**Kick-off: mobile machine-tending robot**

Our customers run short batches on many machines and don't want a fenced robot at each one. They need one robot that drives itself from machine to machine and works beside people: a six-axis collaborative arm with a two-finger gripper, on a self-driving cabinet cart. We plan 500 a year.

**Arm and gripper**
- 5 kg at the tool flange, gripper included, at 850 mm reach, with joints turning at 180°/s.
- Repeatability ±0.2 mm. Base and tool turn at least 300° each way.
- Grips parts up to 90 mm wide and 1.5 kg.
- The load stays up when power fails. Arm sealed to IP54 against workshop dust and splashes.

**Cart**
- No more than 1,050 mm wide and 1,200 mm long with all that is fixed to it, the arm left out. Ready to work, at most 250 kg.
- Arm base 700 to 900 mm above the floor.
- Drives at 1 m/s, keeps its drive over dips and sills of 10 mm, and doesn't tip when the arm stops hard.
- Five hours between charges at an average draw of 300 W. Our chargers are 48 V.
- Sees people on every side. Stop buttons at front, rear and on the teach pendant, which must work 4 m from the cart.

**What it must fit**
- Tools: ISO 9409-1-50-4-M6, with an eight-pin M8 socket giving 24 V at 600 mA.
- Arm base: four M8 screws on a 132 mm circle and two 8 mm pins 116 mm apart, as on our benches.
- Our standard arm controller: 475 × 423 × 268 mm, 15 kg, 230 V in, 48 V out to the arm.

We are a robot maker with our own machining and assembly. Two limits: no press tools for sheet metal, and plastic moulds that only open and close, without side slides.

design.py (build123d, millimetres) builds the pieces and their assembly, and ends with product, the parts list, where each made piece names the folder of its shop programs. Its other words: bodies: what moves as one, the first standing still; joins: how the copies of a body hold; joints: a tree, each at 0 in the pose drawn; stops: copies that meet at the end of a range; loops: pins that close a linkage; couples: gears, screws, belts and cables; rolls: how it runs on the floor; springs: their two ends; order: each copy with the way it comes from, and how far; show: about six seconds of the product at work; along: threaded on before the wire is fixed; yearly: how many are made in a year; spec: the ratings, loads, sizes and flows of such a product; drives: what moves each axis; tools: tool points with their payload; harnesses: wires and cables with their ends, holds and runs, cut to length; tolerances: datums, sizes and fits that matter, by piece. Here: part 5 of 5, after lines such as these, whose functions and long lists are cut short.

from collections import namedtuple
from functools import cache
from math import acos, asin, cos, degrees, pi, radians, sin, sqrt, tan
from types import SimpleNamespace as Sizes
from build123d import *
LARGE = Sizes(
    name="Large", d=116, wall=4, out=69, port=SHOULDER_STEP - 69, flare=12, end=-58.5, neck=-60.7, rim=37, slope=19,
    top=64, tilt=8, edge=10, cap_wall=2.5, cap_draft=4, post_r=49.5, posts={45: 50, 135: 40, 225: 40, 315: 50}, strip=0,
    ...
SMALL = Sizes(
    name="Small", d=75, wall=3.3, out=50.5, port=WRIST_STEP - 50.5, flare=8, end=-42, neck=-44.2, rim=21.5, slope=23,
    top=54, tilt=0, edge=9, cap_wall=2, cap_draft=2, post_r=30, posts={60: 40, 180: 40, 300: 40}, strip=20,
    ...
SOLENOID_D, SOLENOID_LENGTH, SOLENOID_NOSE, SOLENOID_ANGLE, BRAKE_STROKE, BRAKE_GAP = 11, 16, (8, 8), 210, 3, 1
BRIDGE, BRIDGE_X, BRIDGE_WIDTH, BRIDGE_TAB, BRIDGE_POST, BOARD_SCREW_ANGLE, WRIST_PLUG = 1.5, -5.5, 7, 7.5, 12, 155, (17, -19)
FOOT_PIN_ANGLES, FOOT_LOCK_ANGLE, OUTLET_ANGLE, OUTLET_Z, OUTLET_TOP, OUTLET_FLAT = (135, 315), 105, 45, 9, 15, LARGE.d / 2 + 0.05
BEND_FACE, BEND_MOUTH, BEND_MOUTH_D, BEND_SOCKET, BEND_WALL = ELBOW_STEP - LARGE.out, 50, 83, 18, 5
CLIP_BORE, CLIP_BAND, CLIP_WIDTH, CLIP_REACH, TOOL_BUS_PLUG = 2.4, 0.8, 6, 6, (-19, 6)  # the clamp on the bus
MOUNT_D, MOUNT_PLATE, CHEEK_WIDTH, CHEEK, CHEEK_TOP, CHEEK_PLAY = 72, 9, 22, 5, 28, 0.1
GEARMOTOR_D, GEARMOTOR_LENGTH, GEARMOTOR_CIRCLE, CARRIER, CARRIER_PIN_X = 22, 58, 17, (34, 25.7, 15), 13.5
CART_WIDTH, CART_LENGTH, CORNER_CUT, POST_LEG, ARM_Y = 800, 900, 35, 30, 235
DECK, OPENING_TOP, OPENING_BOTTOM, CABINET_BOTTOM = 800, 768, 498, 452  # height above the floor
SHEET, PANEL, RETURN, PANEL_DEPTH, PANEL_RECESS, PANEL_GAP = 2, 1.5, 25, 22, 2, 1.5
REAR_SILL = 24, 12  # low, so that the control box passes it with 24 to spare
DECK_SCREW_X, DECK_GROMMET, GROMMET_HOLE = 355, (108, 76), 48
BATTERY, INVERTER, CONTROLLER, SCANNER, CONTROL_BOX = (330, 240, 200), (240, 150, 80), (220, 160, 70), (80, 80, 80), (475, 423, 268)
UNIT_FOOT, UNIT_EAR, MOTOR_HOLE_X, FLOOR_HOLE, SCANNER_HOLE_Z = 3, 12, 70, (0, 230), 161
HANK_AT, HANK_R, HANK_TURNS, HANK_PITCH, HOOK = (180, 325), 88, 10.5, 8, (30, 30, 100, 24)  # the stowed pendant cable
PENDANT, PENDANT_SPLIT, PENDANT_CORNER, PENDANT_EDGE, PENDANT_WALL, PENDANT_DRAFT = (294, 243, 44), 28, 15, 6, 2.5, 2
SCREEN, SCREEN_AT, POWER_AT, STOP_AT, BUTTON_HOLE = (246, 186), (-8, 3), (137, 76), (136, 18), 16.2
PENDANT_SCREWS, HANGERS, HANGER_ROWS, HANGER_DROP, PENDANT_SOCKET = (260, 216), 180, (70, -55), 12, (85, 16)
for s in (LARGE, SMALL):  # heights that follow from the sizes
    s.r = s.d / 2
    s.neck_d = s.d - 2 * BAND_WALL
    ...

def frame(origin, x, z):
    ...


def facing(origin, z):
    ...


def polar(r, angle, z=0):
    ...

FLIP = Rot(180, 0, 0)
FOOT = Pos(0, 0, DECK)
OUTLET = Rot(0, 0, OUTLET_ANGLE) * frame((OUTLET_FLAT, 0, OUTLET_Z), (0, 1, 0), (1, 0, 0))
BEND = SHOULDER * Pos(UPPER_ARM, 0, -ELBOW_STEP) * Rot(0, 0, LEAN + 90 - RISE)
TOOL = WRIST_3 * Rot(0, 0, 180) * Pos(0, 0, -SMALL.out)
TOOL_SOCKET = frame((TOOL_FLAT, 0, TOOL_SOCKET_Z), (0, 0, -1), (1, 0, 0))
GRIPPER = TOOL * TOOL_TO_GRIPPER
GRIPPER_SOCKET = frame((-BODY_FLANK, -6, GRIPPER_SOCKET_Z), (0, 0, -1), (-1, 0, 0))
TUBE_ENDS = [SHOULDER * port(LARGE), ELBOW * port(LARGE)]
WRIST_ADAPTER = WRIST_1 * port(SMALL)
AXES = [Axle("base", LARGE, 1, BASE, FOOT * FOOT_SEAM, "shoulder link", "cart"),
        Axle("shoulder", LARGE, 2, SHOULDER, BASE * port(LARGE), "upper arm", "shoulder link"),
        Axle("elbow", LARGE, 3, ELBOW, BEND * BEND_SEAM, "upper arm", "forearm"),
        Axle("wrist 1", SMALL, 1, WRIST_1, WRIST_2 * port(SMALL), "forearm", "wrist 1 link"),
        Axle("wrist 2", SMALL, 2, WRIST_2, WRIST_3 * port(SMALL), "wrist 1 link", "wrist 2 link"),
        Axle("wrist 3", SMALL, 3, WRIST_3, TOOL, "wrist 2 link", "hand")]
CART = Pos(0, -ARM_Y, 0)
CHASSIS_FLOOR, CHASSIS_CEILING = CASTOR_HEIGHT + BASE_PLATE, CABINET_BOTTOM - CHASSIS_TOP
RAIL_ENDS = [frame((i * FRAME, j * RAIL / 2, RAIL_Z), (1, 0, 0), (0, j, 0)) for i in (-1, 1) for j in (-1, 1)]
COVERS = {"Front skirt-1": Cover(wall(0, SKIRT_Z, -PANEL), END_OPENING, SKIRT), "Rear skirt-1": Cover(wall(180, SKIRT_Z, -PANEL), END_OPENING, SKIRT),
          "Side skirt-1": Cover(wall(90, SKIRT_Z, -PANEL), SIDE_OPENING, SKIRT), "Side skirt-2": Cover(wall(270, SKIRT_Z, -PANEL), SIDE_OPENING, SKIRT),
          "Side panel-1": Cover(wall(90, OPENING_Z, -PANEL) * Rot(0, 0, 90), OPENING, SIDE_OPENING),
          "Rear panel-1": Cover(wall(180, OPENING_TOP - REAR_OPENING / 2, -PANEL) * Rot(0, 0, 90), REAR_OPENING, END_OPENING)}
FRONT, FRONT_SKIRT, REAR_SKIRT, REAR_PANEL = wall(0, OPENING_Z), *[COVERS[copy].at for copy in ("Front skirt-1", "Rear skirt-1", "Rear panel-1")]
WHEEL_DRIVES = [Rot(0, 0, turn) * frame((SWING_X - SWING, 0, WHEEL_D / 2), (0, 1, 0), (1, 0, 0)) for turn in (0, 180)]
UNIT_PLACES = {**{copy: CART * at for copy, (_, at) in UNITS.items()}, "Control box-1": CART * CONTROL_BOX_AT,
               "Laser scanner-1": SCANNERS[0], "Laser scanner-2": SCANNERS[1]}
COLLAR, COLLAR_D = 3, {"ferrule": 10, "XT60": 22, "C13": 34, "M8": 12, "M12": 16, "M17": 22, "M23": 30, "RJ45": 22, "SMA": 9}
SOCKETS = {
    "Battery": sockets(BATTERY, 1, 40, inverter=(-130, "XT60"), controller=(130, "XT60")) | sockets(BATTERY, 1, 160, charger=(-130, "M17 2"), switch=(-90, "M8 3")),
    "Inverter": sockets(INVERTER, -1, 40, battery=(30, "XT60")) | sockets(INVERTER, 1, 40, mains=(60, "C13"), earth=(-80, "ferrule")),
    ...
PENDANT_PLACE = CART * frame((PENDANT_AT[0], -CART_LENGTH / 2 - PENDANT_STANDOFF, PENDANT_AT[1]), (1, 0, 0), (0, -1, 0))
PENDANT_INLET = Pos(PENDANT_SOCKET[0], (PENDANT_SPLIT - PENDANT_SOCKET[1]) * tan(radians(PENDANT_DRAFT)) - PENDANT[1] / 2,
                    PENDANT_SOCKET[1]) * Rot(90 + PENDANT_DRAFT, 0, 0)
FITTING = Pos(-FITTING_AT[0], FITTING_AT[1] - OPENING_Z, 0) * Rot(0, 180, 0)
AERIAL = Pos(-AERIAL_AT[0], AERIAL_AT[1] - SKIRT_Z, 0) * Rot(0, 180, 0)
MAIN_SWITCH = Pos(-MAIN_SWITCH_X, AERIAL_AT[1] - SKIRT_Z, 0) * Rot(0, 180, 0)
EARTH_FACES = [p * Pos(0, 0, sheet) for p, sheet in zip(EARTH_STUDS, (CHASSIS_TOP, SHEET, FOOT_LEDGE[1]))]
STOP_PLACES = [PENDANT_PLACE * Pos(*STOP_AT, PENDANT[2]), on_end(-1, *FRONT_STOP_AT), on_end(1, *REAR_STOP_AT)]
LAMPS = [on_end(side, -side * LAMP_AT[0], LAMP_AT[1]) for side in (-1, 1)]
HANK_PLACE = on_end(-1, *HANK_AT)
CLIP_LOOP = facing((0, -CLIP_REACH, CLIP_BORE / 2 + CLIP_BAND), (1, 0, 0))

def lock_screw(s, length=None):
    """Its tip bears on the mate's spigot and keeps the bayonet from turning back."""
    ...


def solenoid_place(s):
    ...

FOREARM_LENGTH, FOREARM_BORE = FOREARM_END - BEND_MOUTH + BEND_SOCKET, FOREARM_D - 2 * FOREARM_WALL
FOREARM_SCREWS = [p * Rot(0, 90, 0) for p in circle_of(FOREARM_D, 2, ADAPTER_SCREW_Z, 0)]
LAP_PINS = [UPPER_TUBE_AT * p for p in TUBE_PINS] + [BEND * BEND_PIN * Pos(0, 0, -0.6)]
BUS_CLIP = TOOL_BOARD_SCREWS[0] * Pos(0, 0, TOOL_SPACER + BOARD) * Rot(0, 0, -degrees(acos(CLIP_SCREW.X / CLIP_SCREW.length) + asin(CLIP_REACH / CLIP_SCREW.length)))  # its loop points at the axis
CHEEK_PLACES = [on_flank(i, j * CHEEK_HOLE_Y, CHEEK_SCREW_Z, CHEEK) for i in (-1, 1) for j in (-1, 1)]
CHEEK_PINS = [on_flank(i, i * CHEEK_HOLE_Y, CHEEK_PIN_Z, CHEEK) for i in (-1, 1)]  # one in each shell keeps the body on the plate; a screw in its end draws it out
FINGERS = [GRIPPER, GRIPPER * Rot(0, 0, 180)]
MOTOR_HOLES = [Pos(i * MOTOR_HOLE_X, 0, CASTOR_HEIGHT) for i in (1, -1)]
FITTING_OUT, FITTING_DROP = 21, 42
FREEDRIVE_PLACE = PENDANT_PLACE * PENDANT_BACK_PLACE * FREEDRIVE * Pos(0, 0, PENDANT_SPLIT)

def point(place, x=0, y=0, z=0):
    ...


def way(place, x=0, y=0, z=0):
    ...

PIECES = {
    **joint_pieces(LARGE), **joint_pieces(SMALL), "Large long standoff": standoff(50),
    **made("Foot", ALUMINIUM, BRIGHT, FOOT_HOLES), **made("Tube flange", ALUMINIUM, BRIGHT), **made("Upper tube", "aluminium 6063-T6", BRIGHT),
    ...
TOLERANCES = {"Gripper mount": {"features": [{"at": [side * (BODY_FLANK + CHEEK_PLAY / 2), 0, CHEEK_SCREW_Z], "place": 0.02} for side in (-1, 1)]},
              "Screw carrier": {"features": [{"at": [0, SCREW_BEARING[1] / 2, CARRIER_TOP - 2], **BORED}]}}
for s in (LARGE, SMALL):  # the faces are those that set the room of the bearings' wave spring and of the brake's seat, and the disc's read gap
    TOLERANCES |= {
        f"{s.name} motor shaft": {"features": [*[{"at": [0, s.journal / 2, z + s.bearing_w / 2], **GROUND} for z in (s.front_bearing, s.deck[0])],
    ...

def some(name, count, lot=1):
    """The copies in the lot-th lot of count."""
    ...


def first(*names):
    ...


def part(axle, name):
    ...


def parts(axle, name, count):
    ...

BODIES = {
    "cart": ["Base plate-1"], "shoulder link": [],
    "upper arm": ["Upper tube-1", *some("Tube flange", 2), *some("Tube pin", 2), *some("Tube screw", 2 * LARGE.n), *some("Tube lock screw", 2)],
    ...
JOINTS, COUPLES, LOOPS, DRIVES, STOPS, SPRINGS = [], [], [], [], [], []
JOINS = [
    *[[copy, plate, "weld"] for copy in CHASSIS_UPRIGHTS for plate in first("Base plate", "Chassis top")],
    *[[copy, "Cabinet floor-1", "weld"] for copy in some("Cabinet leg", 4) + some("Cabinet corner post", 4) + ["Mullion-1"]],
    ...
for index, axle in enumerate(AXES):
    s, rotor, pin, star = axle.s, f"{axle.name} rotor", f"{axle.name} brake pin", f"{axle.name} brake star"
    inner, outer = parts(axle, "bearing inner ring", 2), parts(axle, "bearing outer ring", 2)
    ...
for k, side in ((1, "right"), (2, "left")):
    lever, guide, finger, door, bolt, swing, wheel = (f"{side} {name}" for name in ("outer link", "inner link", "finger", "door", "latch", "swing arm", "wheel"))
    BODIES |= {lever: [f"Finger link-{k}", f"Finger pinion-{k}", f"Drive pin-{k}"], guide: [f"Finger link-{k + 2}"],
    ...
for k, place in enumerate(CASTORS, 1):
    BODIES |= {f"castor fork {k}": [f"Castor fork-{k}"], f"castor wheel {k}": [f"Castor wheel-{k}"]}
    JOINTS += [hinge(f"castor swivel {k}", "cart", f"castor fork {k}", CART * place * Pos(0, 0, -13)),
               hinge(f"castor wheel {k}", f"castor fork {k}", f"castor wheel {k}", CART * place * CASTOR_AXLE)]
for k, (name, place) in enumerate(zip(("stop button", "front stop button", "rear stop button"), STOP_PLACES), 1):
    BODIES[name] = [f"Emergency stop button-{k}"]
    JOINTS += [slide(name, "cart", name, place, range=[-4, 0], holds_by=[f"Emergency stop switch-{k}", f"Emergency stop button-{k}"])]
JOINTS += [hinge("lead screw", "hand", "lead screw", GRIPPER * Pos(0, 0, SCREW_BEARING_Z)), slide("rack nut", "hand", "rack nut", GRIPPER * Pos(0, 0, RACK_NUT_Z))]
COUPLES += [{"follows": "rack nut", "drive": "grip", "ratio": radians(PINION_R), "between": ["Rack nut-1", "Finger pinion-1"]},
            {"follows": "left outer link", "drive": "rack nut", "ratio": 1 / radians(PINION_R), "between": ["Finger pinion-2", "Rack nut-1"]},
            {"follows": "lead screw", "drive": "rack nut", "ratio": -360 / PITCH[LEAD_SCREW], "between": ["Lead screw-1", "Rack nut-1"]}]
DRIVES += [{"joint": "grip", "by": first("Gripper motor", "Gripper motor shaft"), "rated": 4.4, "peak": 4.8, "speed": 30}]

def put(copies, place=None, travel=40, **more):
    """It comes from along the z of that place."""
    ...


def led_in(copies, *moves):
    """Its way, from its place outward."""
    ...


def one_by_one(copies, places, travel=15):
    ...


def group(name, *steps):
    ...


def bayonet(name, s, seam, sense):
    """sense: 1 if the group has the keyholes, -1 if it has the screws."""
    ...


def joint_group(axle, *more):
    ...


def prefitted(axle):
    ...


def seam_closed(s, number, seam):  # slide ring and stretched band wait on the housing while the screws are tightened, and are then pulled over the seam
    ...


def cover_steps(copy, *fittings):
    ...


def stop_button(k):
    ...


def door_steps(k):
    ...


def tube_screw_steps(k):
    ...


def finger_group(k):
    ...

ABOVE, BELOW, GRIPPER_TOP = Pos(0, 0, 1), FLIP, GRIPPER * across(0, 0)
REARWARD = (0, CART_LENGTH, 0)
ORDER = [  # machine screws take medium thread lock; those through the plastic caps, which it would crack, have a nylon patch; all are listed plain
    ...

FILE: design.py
    group("cabinet", put("Cabinet floor-1"), put(["Pivot nut-1", "Pivot nut-4"], BELOW, 5), put("Earth stud-2", BELOW), put(some("Cabinet leg", 4), ABOVE, 60),
          put(some("Frame rail", 2), ABOVE), put("Arm plate-1", ABOVE), put(some("Cabinet corner post", 4) + ["Mullion-1"], ABOVE, 60),
          group("front", put("Front panel-1"), put(some("Hanger nut", 4), FRONT)), put("@front", FRONT * FLIP),
          group("deck", put("Deck-1"), put(["Pivot nut-2", "Pivot nut-3"], ABOVE, 5)), put("@deck", ABOVE, 60),
          *[led_in(plug, way(p, z=16), (0, 0, -100), (-p.position.X, 0, 0), REARWARD) for plug, p in zip(some("Tube plug", 4), RAIL_ENDS)]),
    put("@cabinet", ABOVE), led_in(some("Cabinet screw", 4), (0, 0, 70), REARWARD),
    put(some("Deck screw", 2) + some("Cabinet grommet", 2), ABOVE), led_in("Cabinet grommet-3", (0, 0, 70), REARWARD),
    put("Pendant bracket-1", FRONT * FLIP), put(some("Hanger spacer", 4), FRONT * FLIP), put(some("Hanger stud", 4), FRONT * FLIP),
    put("Cable fitting-1", FRONT * FLIP), put("Fitting nut-1", FRONT, CART_LENGTH),
    led_in("Control box-1", (0, 0, REAR_SILL[0] + 10), REARWARD), led_in(some("Control box screw", 4) + ["Earth nut-2"], (0, 0, 70), REARWARD),
    put(some("Foot pin", 2), ABOVE), group("foot", put("Foot-1"), put("Earth stud-3", BELOW), put("Cable gland-1", OUTLET)), put("@foot", ABOVE),
    put(some("Foot bolt", 4) + ["Earth nut-3"], ABOVE),
    *[step for axle in AXES[:2] for step in (prefitted(axle), joint_group(axle), bayonet(f"{axle.name} joint", LARGE, axle.seam, 1),
                                             *seam_closed(LARGE, axle.number, axle.seam))],
    group("upper tube", put("Upper tube-1"), *one_by_one(some("Tube flange", 2), [end * FLIP for end in TUBE_ENDS], 30),
          *one_by_one(some("Tube pin", 2), LAP_PINS)),
    put("@upper tube", TUBE_ENDS[0]), *tube_screw_steps(0),
    joint_group(AXES[2]), put("@elbow joint", TUBE_ENDS[0]), *tube_screw_steps(1),
    *one_by_one(some("Tube lock screw", 2), [end * lock_screw(LARGE) for end in TUBE_ENDS]),
    group("lower tube", put("Elbow bend-1"), put("Forearm tube-1", WRIST_ADAPTER * FLIP), put("Forearm collar-1", WRIST_ADAPTER * FLIP, FOREARM_LENGTH),
          put("Wrist adapter-1", WRIST_ADAPTER * FLIP),
          put("Tube pin-3", LAP_PINS[2], 15), *one_by_one(some("Forearm screw", 2), [WRIST_ADAPTER * p for p in FOREARM_SCREWS]), prefitted(AXES[2])),
    bayonet("lower tube", LARGE, AXES[2].seam, -1), *seam_closed(LARGE, 3, AXES[2].seam),
    joint_group(AXES[3], put(some("Small seam screw", SMALL.n, 4), WRIST_ADAPTER)), bayonet("wrist 1 joint", SMALL, WRIST_ADAPTER, -1),
    *seam_closed(SMALL, 4, WRIST_ADAPTER),
    *[step for before, axle in zip(AXES[3:], AXES[4:]) for step in (joint_group(axle, prefitted(before)), bayonet(f"{axle.name} joint", SMALL, before.seam, -1),
                                                                    *seam_closed(SMALL, before.number, before.seam))],
    group("tool flange", put("Tool flange-1"), put("Tool socket-1", TOOL * TOOL_SOCKET), put(some("Tool board spacer", 2), TOOL), put("Tool board-1", TOOL),
          put(first("Tool board screw", "Bus clip"), TOOL), put("Bus clip screw-1", TOOL), prefitted(AXES[5])),
    bayonet("tool flange", SMALL, TOOL, -1), *seam_closed(SMALL, 3, TOOL),
    *[step for axle in AXES for step in (put(part(axle, "cap gasket"), axle.at, 60), put(part(axle, "cap"), axle.at, 60),
                                         put(parts(axle, "cap screw", len(axle.s.posts)), axle.at, 20))],
    put("Gripper mount-1", GRIPPER), put(["Mount pin-1"] + some("Mount screw", 4), GRIPPER),
    group("gripper", put("Lower gripper shell-1"), put("Tool socket-2", GRIPPER * GRIPPER_SOCKET),
          group("screw drive", put("Screw carrier-1"), put(some("Carrier pin", 2), GRIPPER_TOP), put(first("Gripper motor", "Gripper motor shaft"), GRIPPER * FLIP),
                put(some("Gripper motor screw", 4), GRIPPER),
                group("spindle", put("Lead screw-1"), put(first("Screw bearing inner ring", "Screw bearing outer ring"), GRIPPER), put("Screw circlip-1", GRIPPER)),
                put("@spindle", GRIPPER), put("Hub set screw-1", GRIPPER_TOP * FLIP), put("Bearing keeper-1", GRIPPER), put(some("Carrier screw", 2), GRIPPER),
                put("Rack nut-1", GRIPPER)),
          put("@screw drive", GRIPPER_TOP), put("Gripper board-1", GRIPPER_TOP),
          *[step for k in (1, 2) for step in (finger_group(k), put(f"@finger {k}", FINGERS[k - 1] * Rot(0, 90, 0), 60))],
          put(some("Link pin", 4), GRIPPER_TOP), put("Upper gripper shell-1", GRIPPER_TOP), put(some("Shell screw", 4), GRIPPER_TOP)),
    put("@gripper", GRIPPER), *one_by_one(some("Cheek pin", 2) + some("Cheek screw", 4), [GRIPPER * p for p in CHEEK_PINS + CHEEK_PLACES]),
    *one_by_one(first("Tool plug", "Gripper plug"), [TOOL * TOOL_SOCKET, GRIPPER * GRIPPER_SOCKET]),
    group("pendant", put("Pendant front-1"), stop_button(1), put("Power button-1", PENDANT_PLACE),
          put(some("Button nut", 2), PENDANT_PLACE * FLIP), put("Screen tape-1", PENDANT_PLACE * FLIP), put("Touch screen-1", PENDANT_PLACE * FLIP),
          group("pendant back", put("Pendant back-1"), put("Pendant socket-1", PENDANT_PLACE * PENDANT_INLET), put("Pendant socket nut-1", PENDANT_PLACE * PENDANT_INLET * FLIP, 10),
                put("Freedrive button-1", FREEDRIVE_PLACE), put(["Button nut-3"] + some("Screen buffer", 4), PENDANT_PLACE)),
          put("@pendant back", PENDANT_PLACE * FLIP), put(some("Pendant screw", 4), PENDANT_PLACE * FLIP)),
    put("@pendant", path=[[0, 0, HANGER_DROP], [0, -30, 0]]),
    *door_steps(1), *door_steps(2), *[step for copy in list(COVERS)[2:5] for step in cover_steps(copy)],
    *cover_steps("Rear panel-1", stop_button(3), put("Skirt nut-7", REAR_PANEL))]


# ================================================================ Wiring
# Rails    Battery 48 V 40 Ah, charged at 10 A from the socket in the rear skirt. The key switch beside that works its contactor, and it feeds
#          the inverter (17 A) and the vehicle controller (10 A), each through a fuse. Chassis and cabinet each have an earth lead on a stud.
#          Inverter 230 V 3.5 A to the control box. Control box 48 V 12 A peak, 4 A in work, to the arm's bus, and 12 V 0.7 A to the pendant.
#          Its slow 8 A fuse guards the doubled wires and contacts as far as the elbow; there a slow 2.5 A fuse guards the thinner ones to wrists and tool.
#          What the joints feed back when they brake or lower a load goes into its dump, which switches 4.7 ohms across the bus at 52 V.
#          Each drive board steps down to 12 V for gates and brake and to 3.3 V for its logic; the tool board makes 24 V 0.6 A behind a 1 A fuse, the gripper board 5 V.
#          The arm cable's earth core ends on a stud in the foot and its screen in the gland; the seams' faces are left bare and carry the earth on.
# Joints   Motor: the three half bridges of its drive board, plug J3. Brake: a low-side switch, plug J4. Both encoders' sensors are on the board.
#          The output encoder tells the motor's turn, and the motor encoder's index the place within it; whole turns are stored while the brake is in.
#          A second processor reads encoders and currents too, reports on the bus, and cuts the 12 V of gate drivers and brake.
#          The bus (48 V and RS-485) goes from board to board through the hollow axles, J1 on the axle's side and J2 on the port's; the wrists hang on the elbow's J5.
#          It is held on both sides of each joint. Between the holds its fine-stranded silicone wires lie loose and slack, so that each takes the turn by itself;
#          only the two of RS-485 are twisted, as a pair. The last hold is a clamp in the tool flange.
# Gripper  Motor and encoder: bridge and controller of the gripper board, fed through the M8 lead from the tool board.
# Cart     Wheel motors with their brakes and encoders, scanners, warning lamps and aerial: the vehicle controller, one cable each. The fans are inside the control box.
#          A scanner's cable has its safety outputs and two RS-422 pairs, over which the navigation computer gets each sweep's ranges (140 of 500 kbit/s).
#          The charger's plug opens a contact in its socket; with that loop open, or broken, the safety relay keeps the wheel drives off and braked.
# Stop     Both contacts of the pendant's button go to the control box's safety board, those of the front and rear buttons to the vehicle controller's safety relay.
#          The stop cable passes a stop either way. Its two slow loops open while a scanner sees a person, and hold the tool to 0.25 m/s.
#          Arm and wheels brake under power; then their 48 V is cut, and the pins fall in at rest.
LENGTHS = {  # free, from each end or hold to the next
    **{f"{axle.name.capitalize()} motor": [100 if axle.s is LARGE else 78] for axle in AXES},
    **{f"{axle.name.capitalize()} brake": [33 if axle.s is LARGE else 29] for axle in AXES},
    "Arm cable": [335, 20, 200, 44, 65], "Base to shoulder": [32, 205, 44], "Shoulder to elbow": [32, 430, 32], "Elbow to wrist 1": [41, 575, 29],
    "Wrist 1 to wrist 2": [35, 160, 29], "Wrist 2 to wrist 3": [35, 160, 29], "Wrist 3 to tool": [46, 125, 32],
    "Front scanner": [150, 165, 225], "Rear scanner": [160, 260, 215], "Front stop": [415, 415], "Rear stop": [520, 380], "Front lamp": [460, 460], "Rear lamp": [190],
    "Pendant": [70, 90, 145, 55, 150], "Gripper motor": [21], "Tool socket": [18], "Gripper lead": [215], "Gripper socket": [15],
    "Inverter supply": [125], "Vehicle supply": [120], "Charging": [570], "Charging interlock": [570], "Main switch": [570], "Inverter earth": [350], "Control box earth": [195],
    "Right wheel": [390], "Left wheel": [435],
    "Aerial": [125, 455, 140], "Mains": [525], "Stop": [515], "Network": [540], "Pendant feed": [365, 290, 190],
    "Pendant cable": [6170]}
LAID_UP = ["Shoulder to elbow"]  # the one part of the bus that crosses no joint
HARNESSES = []


def board_end(copy, ref, **more):
    return {"board": copy, "ref": ref, **more}


def end(copy, place, by, **more):
    return {"on": copy, "by": by, "at": point(place), "out": way(place, z=1), "row": way(place, x=1), **more}


def unit_end(copy, name, **more):
    place, kind = SOCKETS[copy[:-2]][name]
    return end(copy, UNIT_PLACES[copy] * place * Pos(0, 0, COLLAR), kind, **more)


def led(place, *points):
    return [point(place, *p) for p in points]


def stuck(copy, place, at, along):
    """An adhesive cable mount."""
    return {"by": "tape", "on": copy, "at": point(place, *at), "along": way(place, *along)}


def harness(name, after, ends, *ways, **conductors):
    """Each way is a run: the names of its ends, with holds and points between them."""
    holds, runs, lengths = conductors.pop("holds", {}), [], iter(LENGTHS.get(name, ()))
    for stations in ways:
        runs.append([])
        for station in stations[:-1]:
            if isinstance(station, dict):
                holds[f"hold {len(holds) + 1}"] = station
                station = f"hold {len(holds)}"
            runs[-1] += [station, next(lengths, 0)] if isinstance(station, str) else [station]
        runs[-1].append(stations[-1])
    runs = [{"via": run, "cover": "twisted"} if name in LAID_UP else run for run in runs]
    HARNESSES.append({"name": name, "after": after, "ends": ends, "holds": holds, "runs": runs, **conductors})


def pin_to_pin(cores, a="a", b="b"):
    return [[net, f"{a}.{pin}", f"{b}.{pin}", wire, amps] for pin, (net, wire, amps) in enumerate(cores, 1)]


def wire_set(name, after, a, stations, b, cores):
    harness(name, after, {"a": a, "b": b}, ["a", *stations, "b"], wires=pin_to_pin(cores))


def sheathed(kind, d, cores, a="a", b="b"):
    return {"kind": kind, "d": d, "from": a, "to": b, **({"cores": [[net, str(pin), str(pin), colour, amps] for pin, (net, colour, amps) in enumerate(cores, 1)]} if cores else {})}


def cable(name, after, a, stations, b, kind, d, cores=()):
    harness(name, after, {"a": a, "b": b}, ["a", *stations, "b"], cables=[sheathed(kind, d, cores)])


def bus(power, amps, pairs=1, plus="+48V"):
    """pairs: of supply wires, which share the current."""
    supply = [(plus, f"AWG{power} silicone red", amps / pairs), ("GND", f"AWG{power} silicone black", amps / pairs)]
    return [*supply, ("BUS_A", "AWG28 silicone white", 0.05), *supply * (pairs - 1), ("BUS_B", "AWG28 silicone blue", 0.05)]


def tied(axle, x, y, **more):
    return {"tie": part(axle, "wire bridge"), "at": point(axle.at, x, y, axle.s.bridge + 3 * BRIDGE), "along": way(axle.at, z=1), **more}


def down_the_axle(axle, plug=None, **more):
    s, (x, y) = axle.s, plug or axle.s.axle_plug
    return [point(axle.at, x / 2, y / 2, s.wire_top), tied(axle, 0, 0, **more), *led(axle.at, (0, 0, s.stack[0]), (0, 0, -s.out - s.mouth))]


def down_to_the_port(axle):
    s, (x, y), tab = axle.s, axle.s.port_plug, axle.s.bridge_arm[0]
    return [point(axle.at, (x + s.riser) / 2 + 1, (y + tab) / 2 - 1, s.wire_top - 1), tied(axle, s.riser, tab),
            *led(axle.at, (s.riser + 1, tab / 2, s.deck[1] + 6), (s.port - s.mouth - 1, 0, 1))]


def axle_end(axle, **more):
    return board_end(part(axle, "drive board"), "J1", keyed="white mark", **({"fitted_in_place": True} if axle.s is SMALL else {}), **more)


def port_end(axle):
    return board_end(part(axle, "drive board"), "J2", keyed="black mark")


for axle in AXES:
    s, title, screw, (x, y) = axle.s, axle.name.capitalize(), parts(axle, "board screw", 3)[0], axle.s.motor_plug
    leads = axle.at * frame((sqrt((s.stator_d / 2 - s.stator_rim) ** 2 - s.lead_y ** 2), s.lead_y, s.lead_z), (0, 1, 0), (1, 0, 0))
    wire_set(f"{title} motor", screw, end(part(axle, "stator"), leads, "lead", pitch=s.lead_way / 3.4),
             led(axle.at, (s.riser, s.lead_y, s.lead_z + 5), (s.board_notch + 5, s.lead_y, s.board + 8), (s.board_notch - 7, (y + s.lead_y) / 2 + 2, s.wire_top - 3)),
             board_end(part(axle, "drive board"), "J3", fitted_in_place=True),
             [(net, f"{'AWG16 PTFE' if s is LARGE else 'AWG24 silicone'} {colour}", s.amps) for net, colour in zip("UVW", ("red", "white", "black"))])
    over = (solenoid_place(s).position + Vector(s.brake_plug)) / 2
    wire_set(f"{title} brake", screw, end(part(axle, "brake solenoid"), axle.at * solenoid_place(s) * Pos(0, 0, SOLENOID_LENGTH), "lead", pitch=1.5),
             led(axle.at, (over.X, over.Y, s.plate + SOLENOID_LENGTH + 7)), board_end(part(axle, "drive board"), "J4"),
             [("+12V_SAFE", "AWG28 silicone red", 0.13), ("BRAKE", "AWG28 silicone black", 0.13)])

base, shoulder, elbow, wrist_1, wrist_2, wrist_3 = AXES
GLAND, TRUNK = FOOT * OUTLET, bus(22, 4, 2)
CLAMPED = {"by": "Bus clip-1", "at": point(TOOL * BUS_CLIP * CLIP_LOOP), "along": way(TOOL * BUS_CLIP, x=1)}
harness("Arm cable", "Large sealing band-1",
        {"a": unit_end("Control box-1", "arm"), "sheath": {"by": "strip", "at": point(GLAND, z=-12), "along": way(GLAND, z=-1)}, "b": axle_end(base, fitted_in_place=True),
         "earth": {"on": "Earth stud-3", "by": "ring M5", "at": point(CART * EARTH_FACES[2]), "out": list(polar(1, 20)), "row": [0, 0, 1], "after": "Earth nut-3"}},
        ["a", *led(FOOT, (DECK_GROMMET[0] + 5, DECK_GROMMET[1] - 5, -110), (DECK_GROMMET[0], DECK_GROMMET[1] + 12, -12)),
         {"by": "Cable gland-1", "at": point(GLAND, z=8), "along": way(GLAND, z=-1)}, "sheath"],
        ["sheath", *led(FOOT, polar(14, OUTLET_ANGLE, 4)), *down_the_axle(base)[::-1], "b"], ["sheath", "earth"],
        cables=[sheathed("7x0.34 screened twisted-pair robot cable", 7.5, [(net, wire.split()[-1], amps) for net, wire, amps in TRUNK] + [("PE", "green-yellow", 0)], b="sheath")],
        wires=pin_to_pin(TRUNK, "sheath") + [["PE", "sheath.7", "earth.1", "AWG22 silicone green-yellow", 0]])
for name, after, a, stations, b, cores in (
        ("Base to shoulder", "Large sealing band-2", port_end(base), down_to_the_port(base) + down_the_axle(shoulder)[::-1], axle_end(shoulder), bus(22, 3.5, 2)),
        ("Shoulder to elbow", "Tube lock screw-2", port_end(shoulder), down_to_the_port(shoulder) + down_to_the_port(elbow)[::-1], port_end(elbow), bus(22, 2.5, 2)),
        ("Elbow to wrist 1", "Small sealing band-4", board_end(part(elbow, "drive board"), "J5", fitted_in_place=True),
         down_the_axle(elbow, WRIST_PLUG) + led(BEND, (12, 0, 12), (BEND_MOUTH, 0, 0)) + down_to_the_port(wrist_1)[::-1], port_end(wrist_1), bus(22, 1.8, plus="+48V_WRIST>+48V")),
        ("Wrist 1 to wrist 2", "Small sealing band-1", axle_end(wrist_1), down_the_axle(wrist_1) + down_to_the_port(wrist_2)[::-1], port_end(wrist_2), bus(24, 1.3)),
        ("Wrist 2 to wrist 3", "Small sealing band-2", axle_end(wrist_2), down_the_axle(wrist_2) + down_to_the_port(wrist_3)[::-1], port_end(wrist_3), bus(24, 0.9)),
        ("Wrist 3 to tool", "Bus clip-1", axle_end(wrist_3, after="Small sealing band-3"),
         down_the_axle(wrist_3, after="Small sealing band-3")[:-1] + [CLAMPED, point(TOOL, TOOL_BUS_PLUG[0] - 1, -12, -12)], board_end("Tool board-1", "J1"), bus(26, 0.4, plus="+48V>+48V_IN"))):
    wire_set(name, after, a, stations, b, cores)

TOOL_CORES = [(net, colour, 0.6 if net in ("+24V", "GND") else 0.02)
              for net, colour in zip("AI2 AI3 DI1 DI0 +24V DO1 DO0 GND".split(), "white brown green yellow grey pink blue red".split())]
SOCKET_LEADS, SOCKET_BACK = [(net, f"AWG30 silicone {colour}", amps) for net, colour, amps in TOOL_CORES], frame((0, 0, -4), (0, 1, 0), (0, 0, -1))
PLUG_TAIL = frame((20, 0, 11.5), (0, 1, 0), (1, 0, 0))
GEARMOTOR_LEADS = Rot(0, 0, 135) * frame((GEARMOTOR_D / 2, 0, MOUNT_PLATE + 2), (0, 1, 0), (1, 0, 1))
wire_set("Tool socket", "Tool board screw-1", end("Tool socket-1", TOOL * TOOL_SOCKET * SOCKET_BACK, "lead", pitch=0.8), [],
         board_end("Tool board-1", "J2", fitted_in_place=True), SOCKET_LEADS)
cable("Gripper lead", "Gripper plug-1", end("Tool socket-1", TOOL * TOOL_SOCKET * PLUG_TAIL, "M8 8", drawn="Tool plug-1"),
      led(GRIPPER, (18, -38, 16), (35, -4, 14), (20, 28, 12), (-12, 38, 11), (-35, 20, 12)),
      end("Tool socket-2", GRIPPER * GRIPPER_SOCKET * PLUG_TAIL, "M8 8", drawn="Gripper plug-1"), "8x0.08 robot cable", 4, TOOL_CORES)
wire_set("Gripper socket", "Gripper board-1", end("Tool socket-2", GRIPPER * GRIPPER_SOCKET * SOCKET_BACK, "lead", pitch=0.8), [],
         board_end("Gripper board-1", "J1", fitted_in_place=True), SOCKET_LEADS)

wire_set("Gripper motor", "Gripper board-1", end("Gripper motor-1", GRIPPER * GEARMOTOR_LEADS, "lead", pitch=0.9), [],
         board_end("Gripper board-1", "J2"), [(net, f"AWG28 silicone {colour}", 0.5 if net[0] == "M" else 0.02)
                                              for net, colour in zip("M1 M2 +5V GND ENC_A ENC_B".split(), "red black brown blue green yellow".split())])

DIRECT = ("+48V", "red"), ("GND", "black")
cable("Inverter supply", "Unit screw-1", unit_end("Battery-1", "inverter"), [], unit_end("Inverter-1", "battery"), "2x2.5 cable", 8, [(*core, 17) for core in DIRECT])
cable("Vehicle supply", "Unit screw-1", unit_end("Battery-1", "controller"), [], unit_end("Vehicle controller-1", "battery"), "2x2.5 cable", 8, [(*core, 10) for core in DIRECT])
cable("Charging", "@rear skirt", unit_end("Battery-1", "charger"), [], end("Charging socket-1", REAR_SKIRT * AERIAL * Pos(0, 3, -10) * FLIP, "solder", pitch=5),
      "2x1.5 cable", 7, [(*core, 10) for core in DIRECT])
cable("Charging interlock", "@rear skirt", unit_end("Vehicle controller-1", "interlock"), [],
      end("Charging socket-1", REAR_SKIRT * AERIAL * Pos(0, -4.5, -10) * FLIP, "solder", pitch=3), "2x0.34 cable", 4.5, [("PLUG_OUT", "brown", 0.02), ("PLUG_IN", "blue", 0.02)])
cable("Main switch", "@rear skirt", unit_end("Battery-1", "switch"), [], end("Main switch-1", REAR_SKIRT * MAIN_SWITCH * Pos(0, 0, -26) * FLIP, "solder", pitch=5),
      "2x0.34 cable", 4.5, [("KEY_OUT", "brown", 0.02), ("KEY_IN", "blue", 0.02)])
for k, (copy, face) in enumerate(zip(first("Inverter", "Control box"), EARTH_FACES), 1):
    wire_set(f"{copy[:-2]} earth", f"Earth nut-{k}", unit_end(copy, "earth"), [],
             {"on": f"Earth stud-{k}", "by": "ring M5", "at": point(CART * face), "out": [0, 1, 0], "row": way(face, z=1)}, [("PE", "2.5 mm2 green-yellow", 0)])
WHEEL_CORES = [*[(net, f"{colour} 0.75 mm2", 5) for net, colour in zip("UVW", ("brown", "black", "grey"))],  # the cable is named by its thin cores
               *[(net, colour, 0.3) for net, colour in zip("BRAKE+ BRAKE- +5V GND DATA+ DATA-".split(), "white violet red blue green yellow".split())]]
SCANNER_CABLE = "12x0.14 screened twisted-pair cable", 6.3, [
    (net, colour, 0.2) for net, colour in zip("+24V GND OSSD1 OSSD2 FIELD1 FIELD2 WARN FE RANGES+ RANGES- ASK+ ASK-".split(),
                                              "brown blue white green pink yellow black grey red violet grey-pink red-blue".split())]
for k, (side, hole) in enumerate(zip(("right", "left"), MOTOR_HOLES), 1):
    cable(f"{side.capitalize()} wheel", "Unit screw-1", end(f"Wheel motor-{k}", CART * WHEEL_DRIVES[k - 1] * Pos(0, 0, -150) * FLIP, "mould"),
          led(CART * hole, (0, 0, 2), (0, 0, 110)), unit_end("Vehicle controller-1", side, keyed=f"coding {k}"),
          "9x0.25 screened hybrid servo cable, data pair twisted and screened apart", 7.5, WHEEL_CORES)
ON_PLATE = CHASSIS_FLOOR + 3.3
cable("Front scanner", "Laser scanner-1", unit_end("Vehicle controller-1", "front"),
      [stuck("Base plate-1", CART, (220, -90, ON_PLATE), (0, -1, 0)), stuck("Base plate-1", CART, (220, -250, ON_PLATE), (0, -1, 0)), *led(CART, (300, -355, 158))],
      unit_end("Laser scanner-1", "controller"), *SCANNER_CABLE)
cable("Rear scanner", "Laser scanner-2", unit_end("Vehicle controller-1", "rear", keyed="yellow mark"),
      [*[stuck("Base plate-1", CART, (x, 365, ON_PLATE), (-1, 0, 0)) for x in (80, -170)], *led(CART, (-295, 362, 158))],
      unit_end("Laser scanner-2", "controller"), *SCANNER_CABLE)
cable("Aerial", "@front skirt", unit_end("Vehicle controller-1", "aerial"),
      [stuck("Base plate-1", CART, (250, -40, ON_PLATE - 1.5), (0, -1, 0)), stuck("Chassis top-1", CART, (280, -300, CHASSIS_CEILING - 1.7), (0, -1, 0))],
      end("Aerial-1", FRONT_SKIRT * AERIAL * Pos(0, 0, -10) * FLIP, "SMA"), "coax", 2.8)
RISER = CART * Pos(*FLOOR_HOLE, CABINET_BOTTOM)
STOP_CORES = [(net, colour, 0.05) for net, colour in zip(("STOP1_OUT", "STOP1_IN", "STOP2_OUT", "STOP2_IN"), ("brown", "white", "blue", "black"))]
CART_STOP_CORES = [(f"CART_{net}", colour, amps) for (net, _, amps), colour in zip(STOP_CORES, ("grey", "pink", "green", "yellow"))]
SLOW_CORES = [(net.replace("STOP", "SLOW"), colour, amps) for (net, _, amps), colour in zip(STOP_CORES, ("red", "violet", "grey-pink", "red-blue"))]
for name, source, (x, y), kind, d, cores in (  # at the inverter the mains lead has the C13's mate, a C14
        ("mains", "Inverter-1", (-11, 0), "3x1 cable", 6.3, [("L", "brown", 3.5), ("N", "blue", 3.5), ("PE", "green-yellow", 0)]),
        ("stop", "Vehicle controller-1", (4, -8), "12x0.08 screened cable", 6, STOP_CORES + CART_STOP_CORES + SLOW_CORES),
        ("network", "Vehicle controller-1", (10, 7), "Cat6", 5.5, ())):
    cable(name.capitalize(), "Control box screw-1", unit_end(source, name, **({"keyed": "red mark"} if name == "stop" else {})), led(RISER, (4 * x, y + 60, -130), (x, y, -20), (x, y, 30)), unit_end("Control box-1", name), kind, d, cores)
TAGS = Pos(0, 0, -26) * FLIP
cable("Front stop", "@front skirt", unit_end("Vehicle controller-1", "front_stop"), [stuck("Battery-1", CART, (0, -180, CHASSIS_FLOOR + BATTERY[2] + 2.5), (-0.8, -0.6, 0))],
      end("Emergency stop switch-2", STOP_PLACES[1] * TAGS, "solder", pitch=3), "4x0.25 cable", 4.5, [(f"FRONT_{net}", *core) for net, *core in STOP_CORES])
cable("Rear stop", "@rear panel", unit_end("Vehicle controller-1", "rear_stop", after="Unit screw-1"),
      [*led(RISER, (20, 75, -130), (-2, 13, -20), (-6, 18, 25), (-35, 50, 25)), stuck("Cabinet floor-1", RISER, (-80, 95, SHEET + 2.5), (-0.8, 0.6, 0))],
      end("Emergency stop switch-3", STOP_PLACES[2] * TAGS, "solder", pitch=3), "4x0.25 cable", 4.5, [(f"REAR_{net}", *core) for net, *core in STOP_CORES])
for k, (side, stations) in enumerate((("front", [stuck("Battery-1", CART, (20, -220, CHASSIS_FLOOR + BATTERY[2] + 2.5), (-0.8, -0.6, 0))]), ("rear", [])), 1):
    cable(f"{side.capitalize()} lamp", f"@{side} skirt", unit_end("Vehicle controller-1", f"{side}_lamp"), stations,
          end(f"Warning lamp-{k}", LAMPS[k - 1] * TAGS, "solder", pitch=5), "2x0.34 cable", 4.5, [("LAMP", "brown", 0.02), ("GND", "blue", 0.02)])

PENDANT_CORES = [*STOP_CORES, ("ON_OUT", "grey", 0.02), ("ON_IN", "pink", 0.02), ("+12V", "red", 0.7), ("GND", "violet", 0.7), ("LINK+", "green", 0.02), ("LINK-", "yellow", 0.02),
                 ("FREE_OUT", "orange", 0.02), ("FREE_IN", "grey-pink", 0.02)]
PENDANT_LEAD = [(net, colour + " 0.34 mm2" * (amps > 0.5), amps) for net, colour, amps in PENDANT_CORES]
WALL_FITTING = FRONT * FITTING


def hank():
    """The pendant's 6.2 m of cable hang coiled on the hook, above the scanners' plane."""
    return led(HANK_PLACE, *[polar(HANK_R, -angle, 7 + HANK_PITCH * angle / 360) for angle in range(0, int(360 * HANK_TURNS) + 1, 30)])


cable("Pendant feed", "Fitting nut-1", unit_end("Control box-1", "pendant"),
      [*led(CART, (240, 260, 560)), *[stuck("Cabinet floor-1", CART, (290, y, CABINET_BOTTOM + SHEET + 3.7), (0, -1, 0)) for y in (60, -220)]],
      end("Cable fitting-1", WALL_FITTING * Pos(0, 0, -12) * FLIP, "M17 12"), "12x0.14 screened cable", 7, PENDANT_LEAD)
cable("Pendant cable", "@pendant", end("Cable fitting-1", WALL_FITTING * facing((0, -FITTING_DROP, FITTING_OUT), (0, -1, 0)), "mould"), hank(),
      end("Pendant socket-1", PENDANT_PLACE * PENDANT_INLET * Pos(0, 0, 36), "mould"), "12x0.14 screened cable", 7, PENDANT_LEAD)
harness("Pendant", "Touch screen-1",
        {"inlet": end("Pendant socket-1", PENDANT_PLACE * PENDANT_INLET * Pos(0, 0, -9) * FLIP, "solder", pitch=1),
         "stop": end("Emergency stop switch-1", PENDANT_PLACE * Pos(*STOP_AT, PENDANT[2] - 26) * FLIP, "solder", pitch=3),
         "power": end("Power button-1", PENDANT_PLACE * Pos(*POWER_AT, PENDANT[2] - 20) * FLIP, "solder", pitch=5),
         "freedrive": end("Freedrive button-1", FREEDRIVE_PLACE * Pos(0, 0, -20) * FLIP, "solder", pitch=5),
         "screen": end("Touch screen-1", PENDANT_PLACE * frame((SCREEN_AT[0] + 60, -20, 24), (0, 1, 0), (1, 0, 0)), "JST PH 4")},
        ["inlet", "fork"], ["fork", "stop"], ["fork", *led(PENDANT_PLACE, (112, 30, 12)), "power"], ["fork", "screen"],
        ["fork", *led(PENDANT_PLACE, (80, 40, 20), (58, 78, 27)), "freedrive"],
        holds={"fork": {"at": point(PENDANT_PLACE, 95, -45, 16), "along": way(PENDANT_PLACE, y=1)}},
        wires=[[net, f"inlet.{k}", pin, f"AWG28 silicone {colour}", amps] for k, ((net, colour, amps), pin) in enumerate(zip(
            PENDANT_CORES, [f"{name}.{n + 1}" for name, count in (("stop", 4), ("power", 2), ("screen", 4), ("freedrive", 2)) for n in range(count)]), 1)])

product = {
    "name": "Six-axis collaborative robot arm with gripper on a mobile cart",
    "yearly": 500,
    "pieces": PIECES, "bodies": BODIES, "joins": JOINS, "joints": JOINTS, "stops": STOPS, "loops": LOOPS, "couples": COUPLES, "drives": DRIVES,
    # the 5 kg include the gripper and hold near the flange: the wrists' 11 N m leave 3 kg for a part at the pads, and the grip 2 kg.
    "tools": [{"on": "Tool flange-1", "at": point(GRIPPER), "payload_kg": 5}],
    "rolls": {"along": [0, -1, 0], "wheels": [["right wheel", "Drive wheel-1"], ["left wheel", "Drive wheel-2"],
                                              *[[f"castor wheel {k}", f"Castor wheel-{k}"] for k in (1, 2, 3, 4)]]},
    "springs": SPRINGS, "order": ORDER, "harnesses": HARNESSES, "tolerances": TOLERANCES,
    "show": [{"move": {"roll": 250}, "seconds": 1},
             {"move": {"base": -35, "shoulder": 53, "elbow": -30, "wrist 1": -67, "wrist 3": 90, "grip": 30}, "seconds": 1.4},
             {"move": {"grip": -6}, "seconds": 1.2},
             {"move": {"base": 10, "shoulder": 25, "elbow": -35, "wrist 1": -30, "wrist 2": 60, "wrist 3": -90}, "seconds": 1.5},
             {"move": {"base": 50, "shoulder": 45, "elbow": -28, "wrist 1": -73, "wrist 2": 0, "wrist 3": -270}, "seconds": 1.5},
             {"move": {"grip": 10}, "seconds": 0.6}],
    "spec": {"grams": 245000, "volts": 48, "watts": 300, "run_hours": 5, "mates": [["Tool flange-1", "PCD 50"], ["Foot-1", "PCD 132"]]},
}
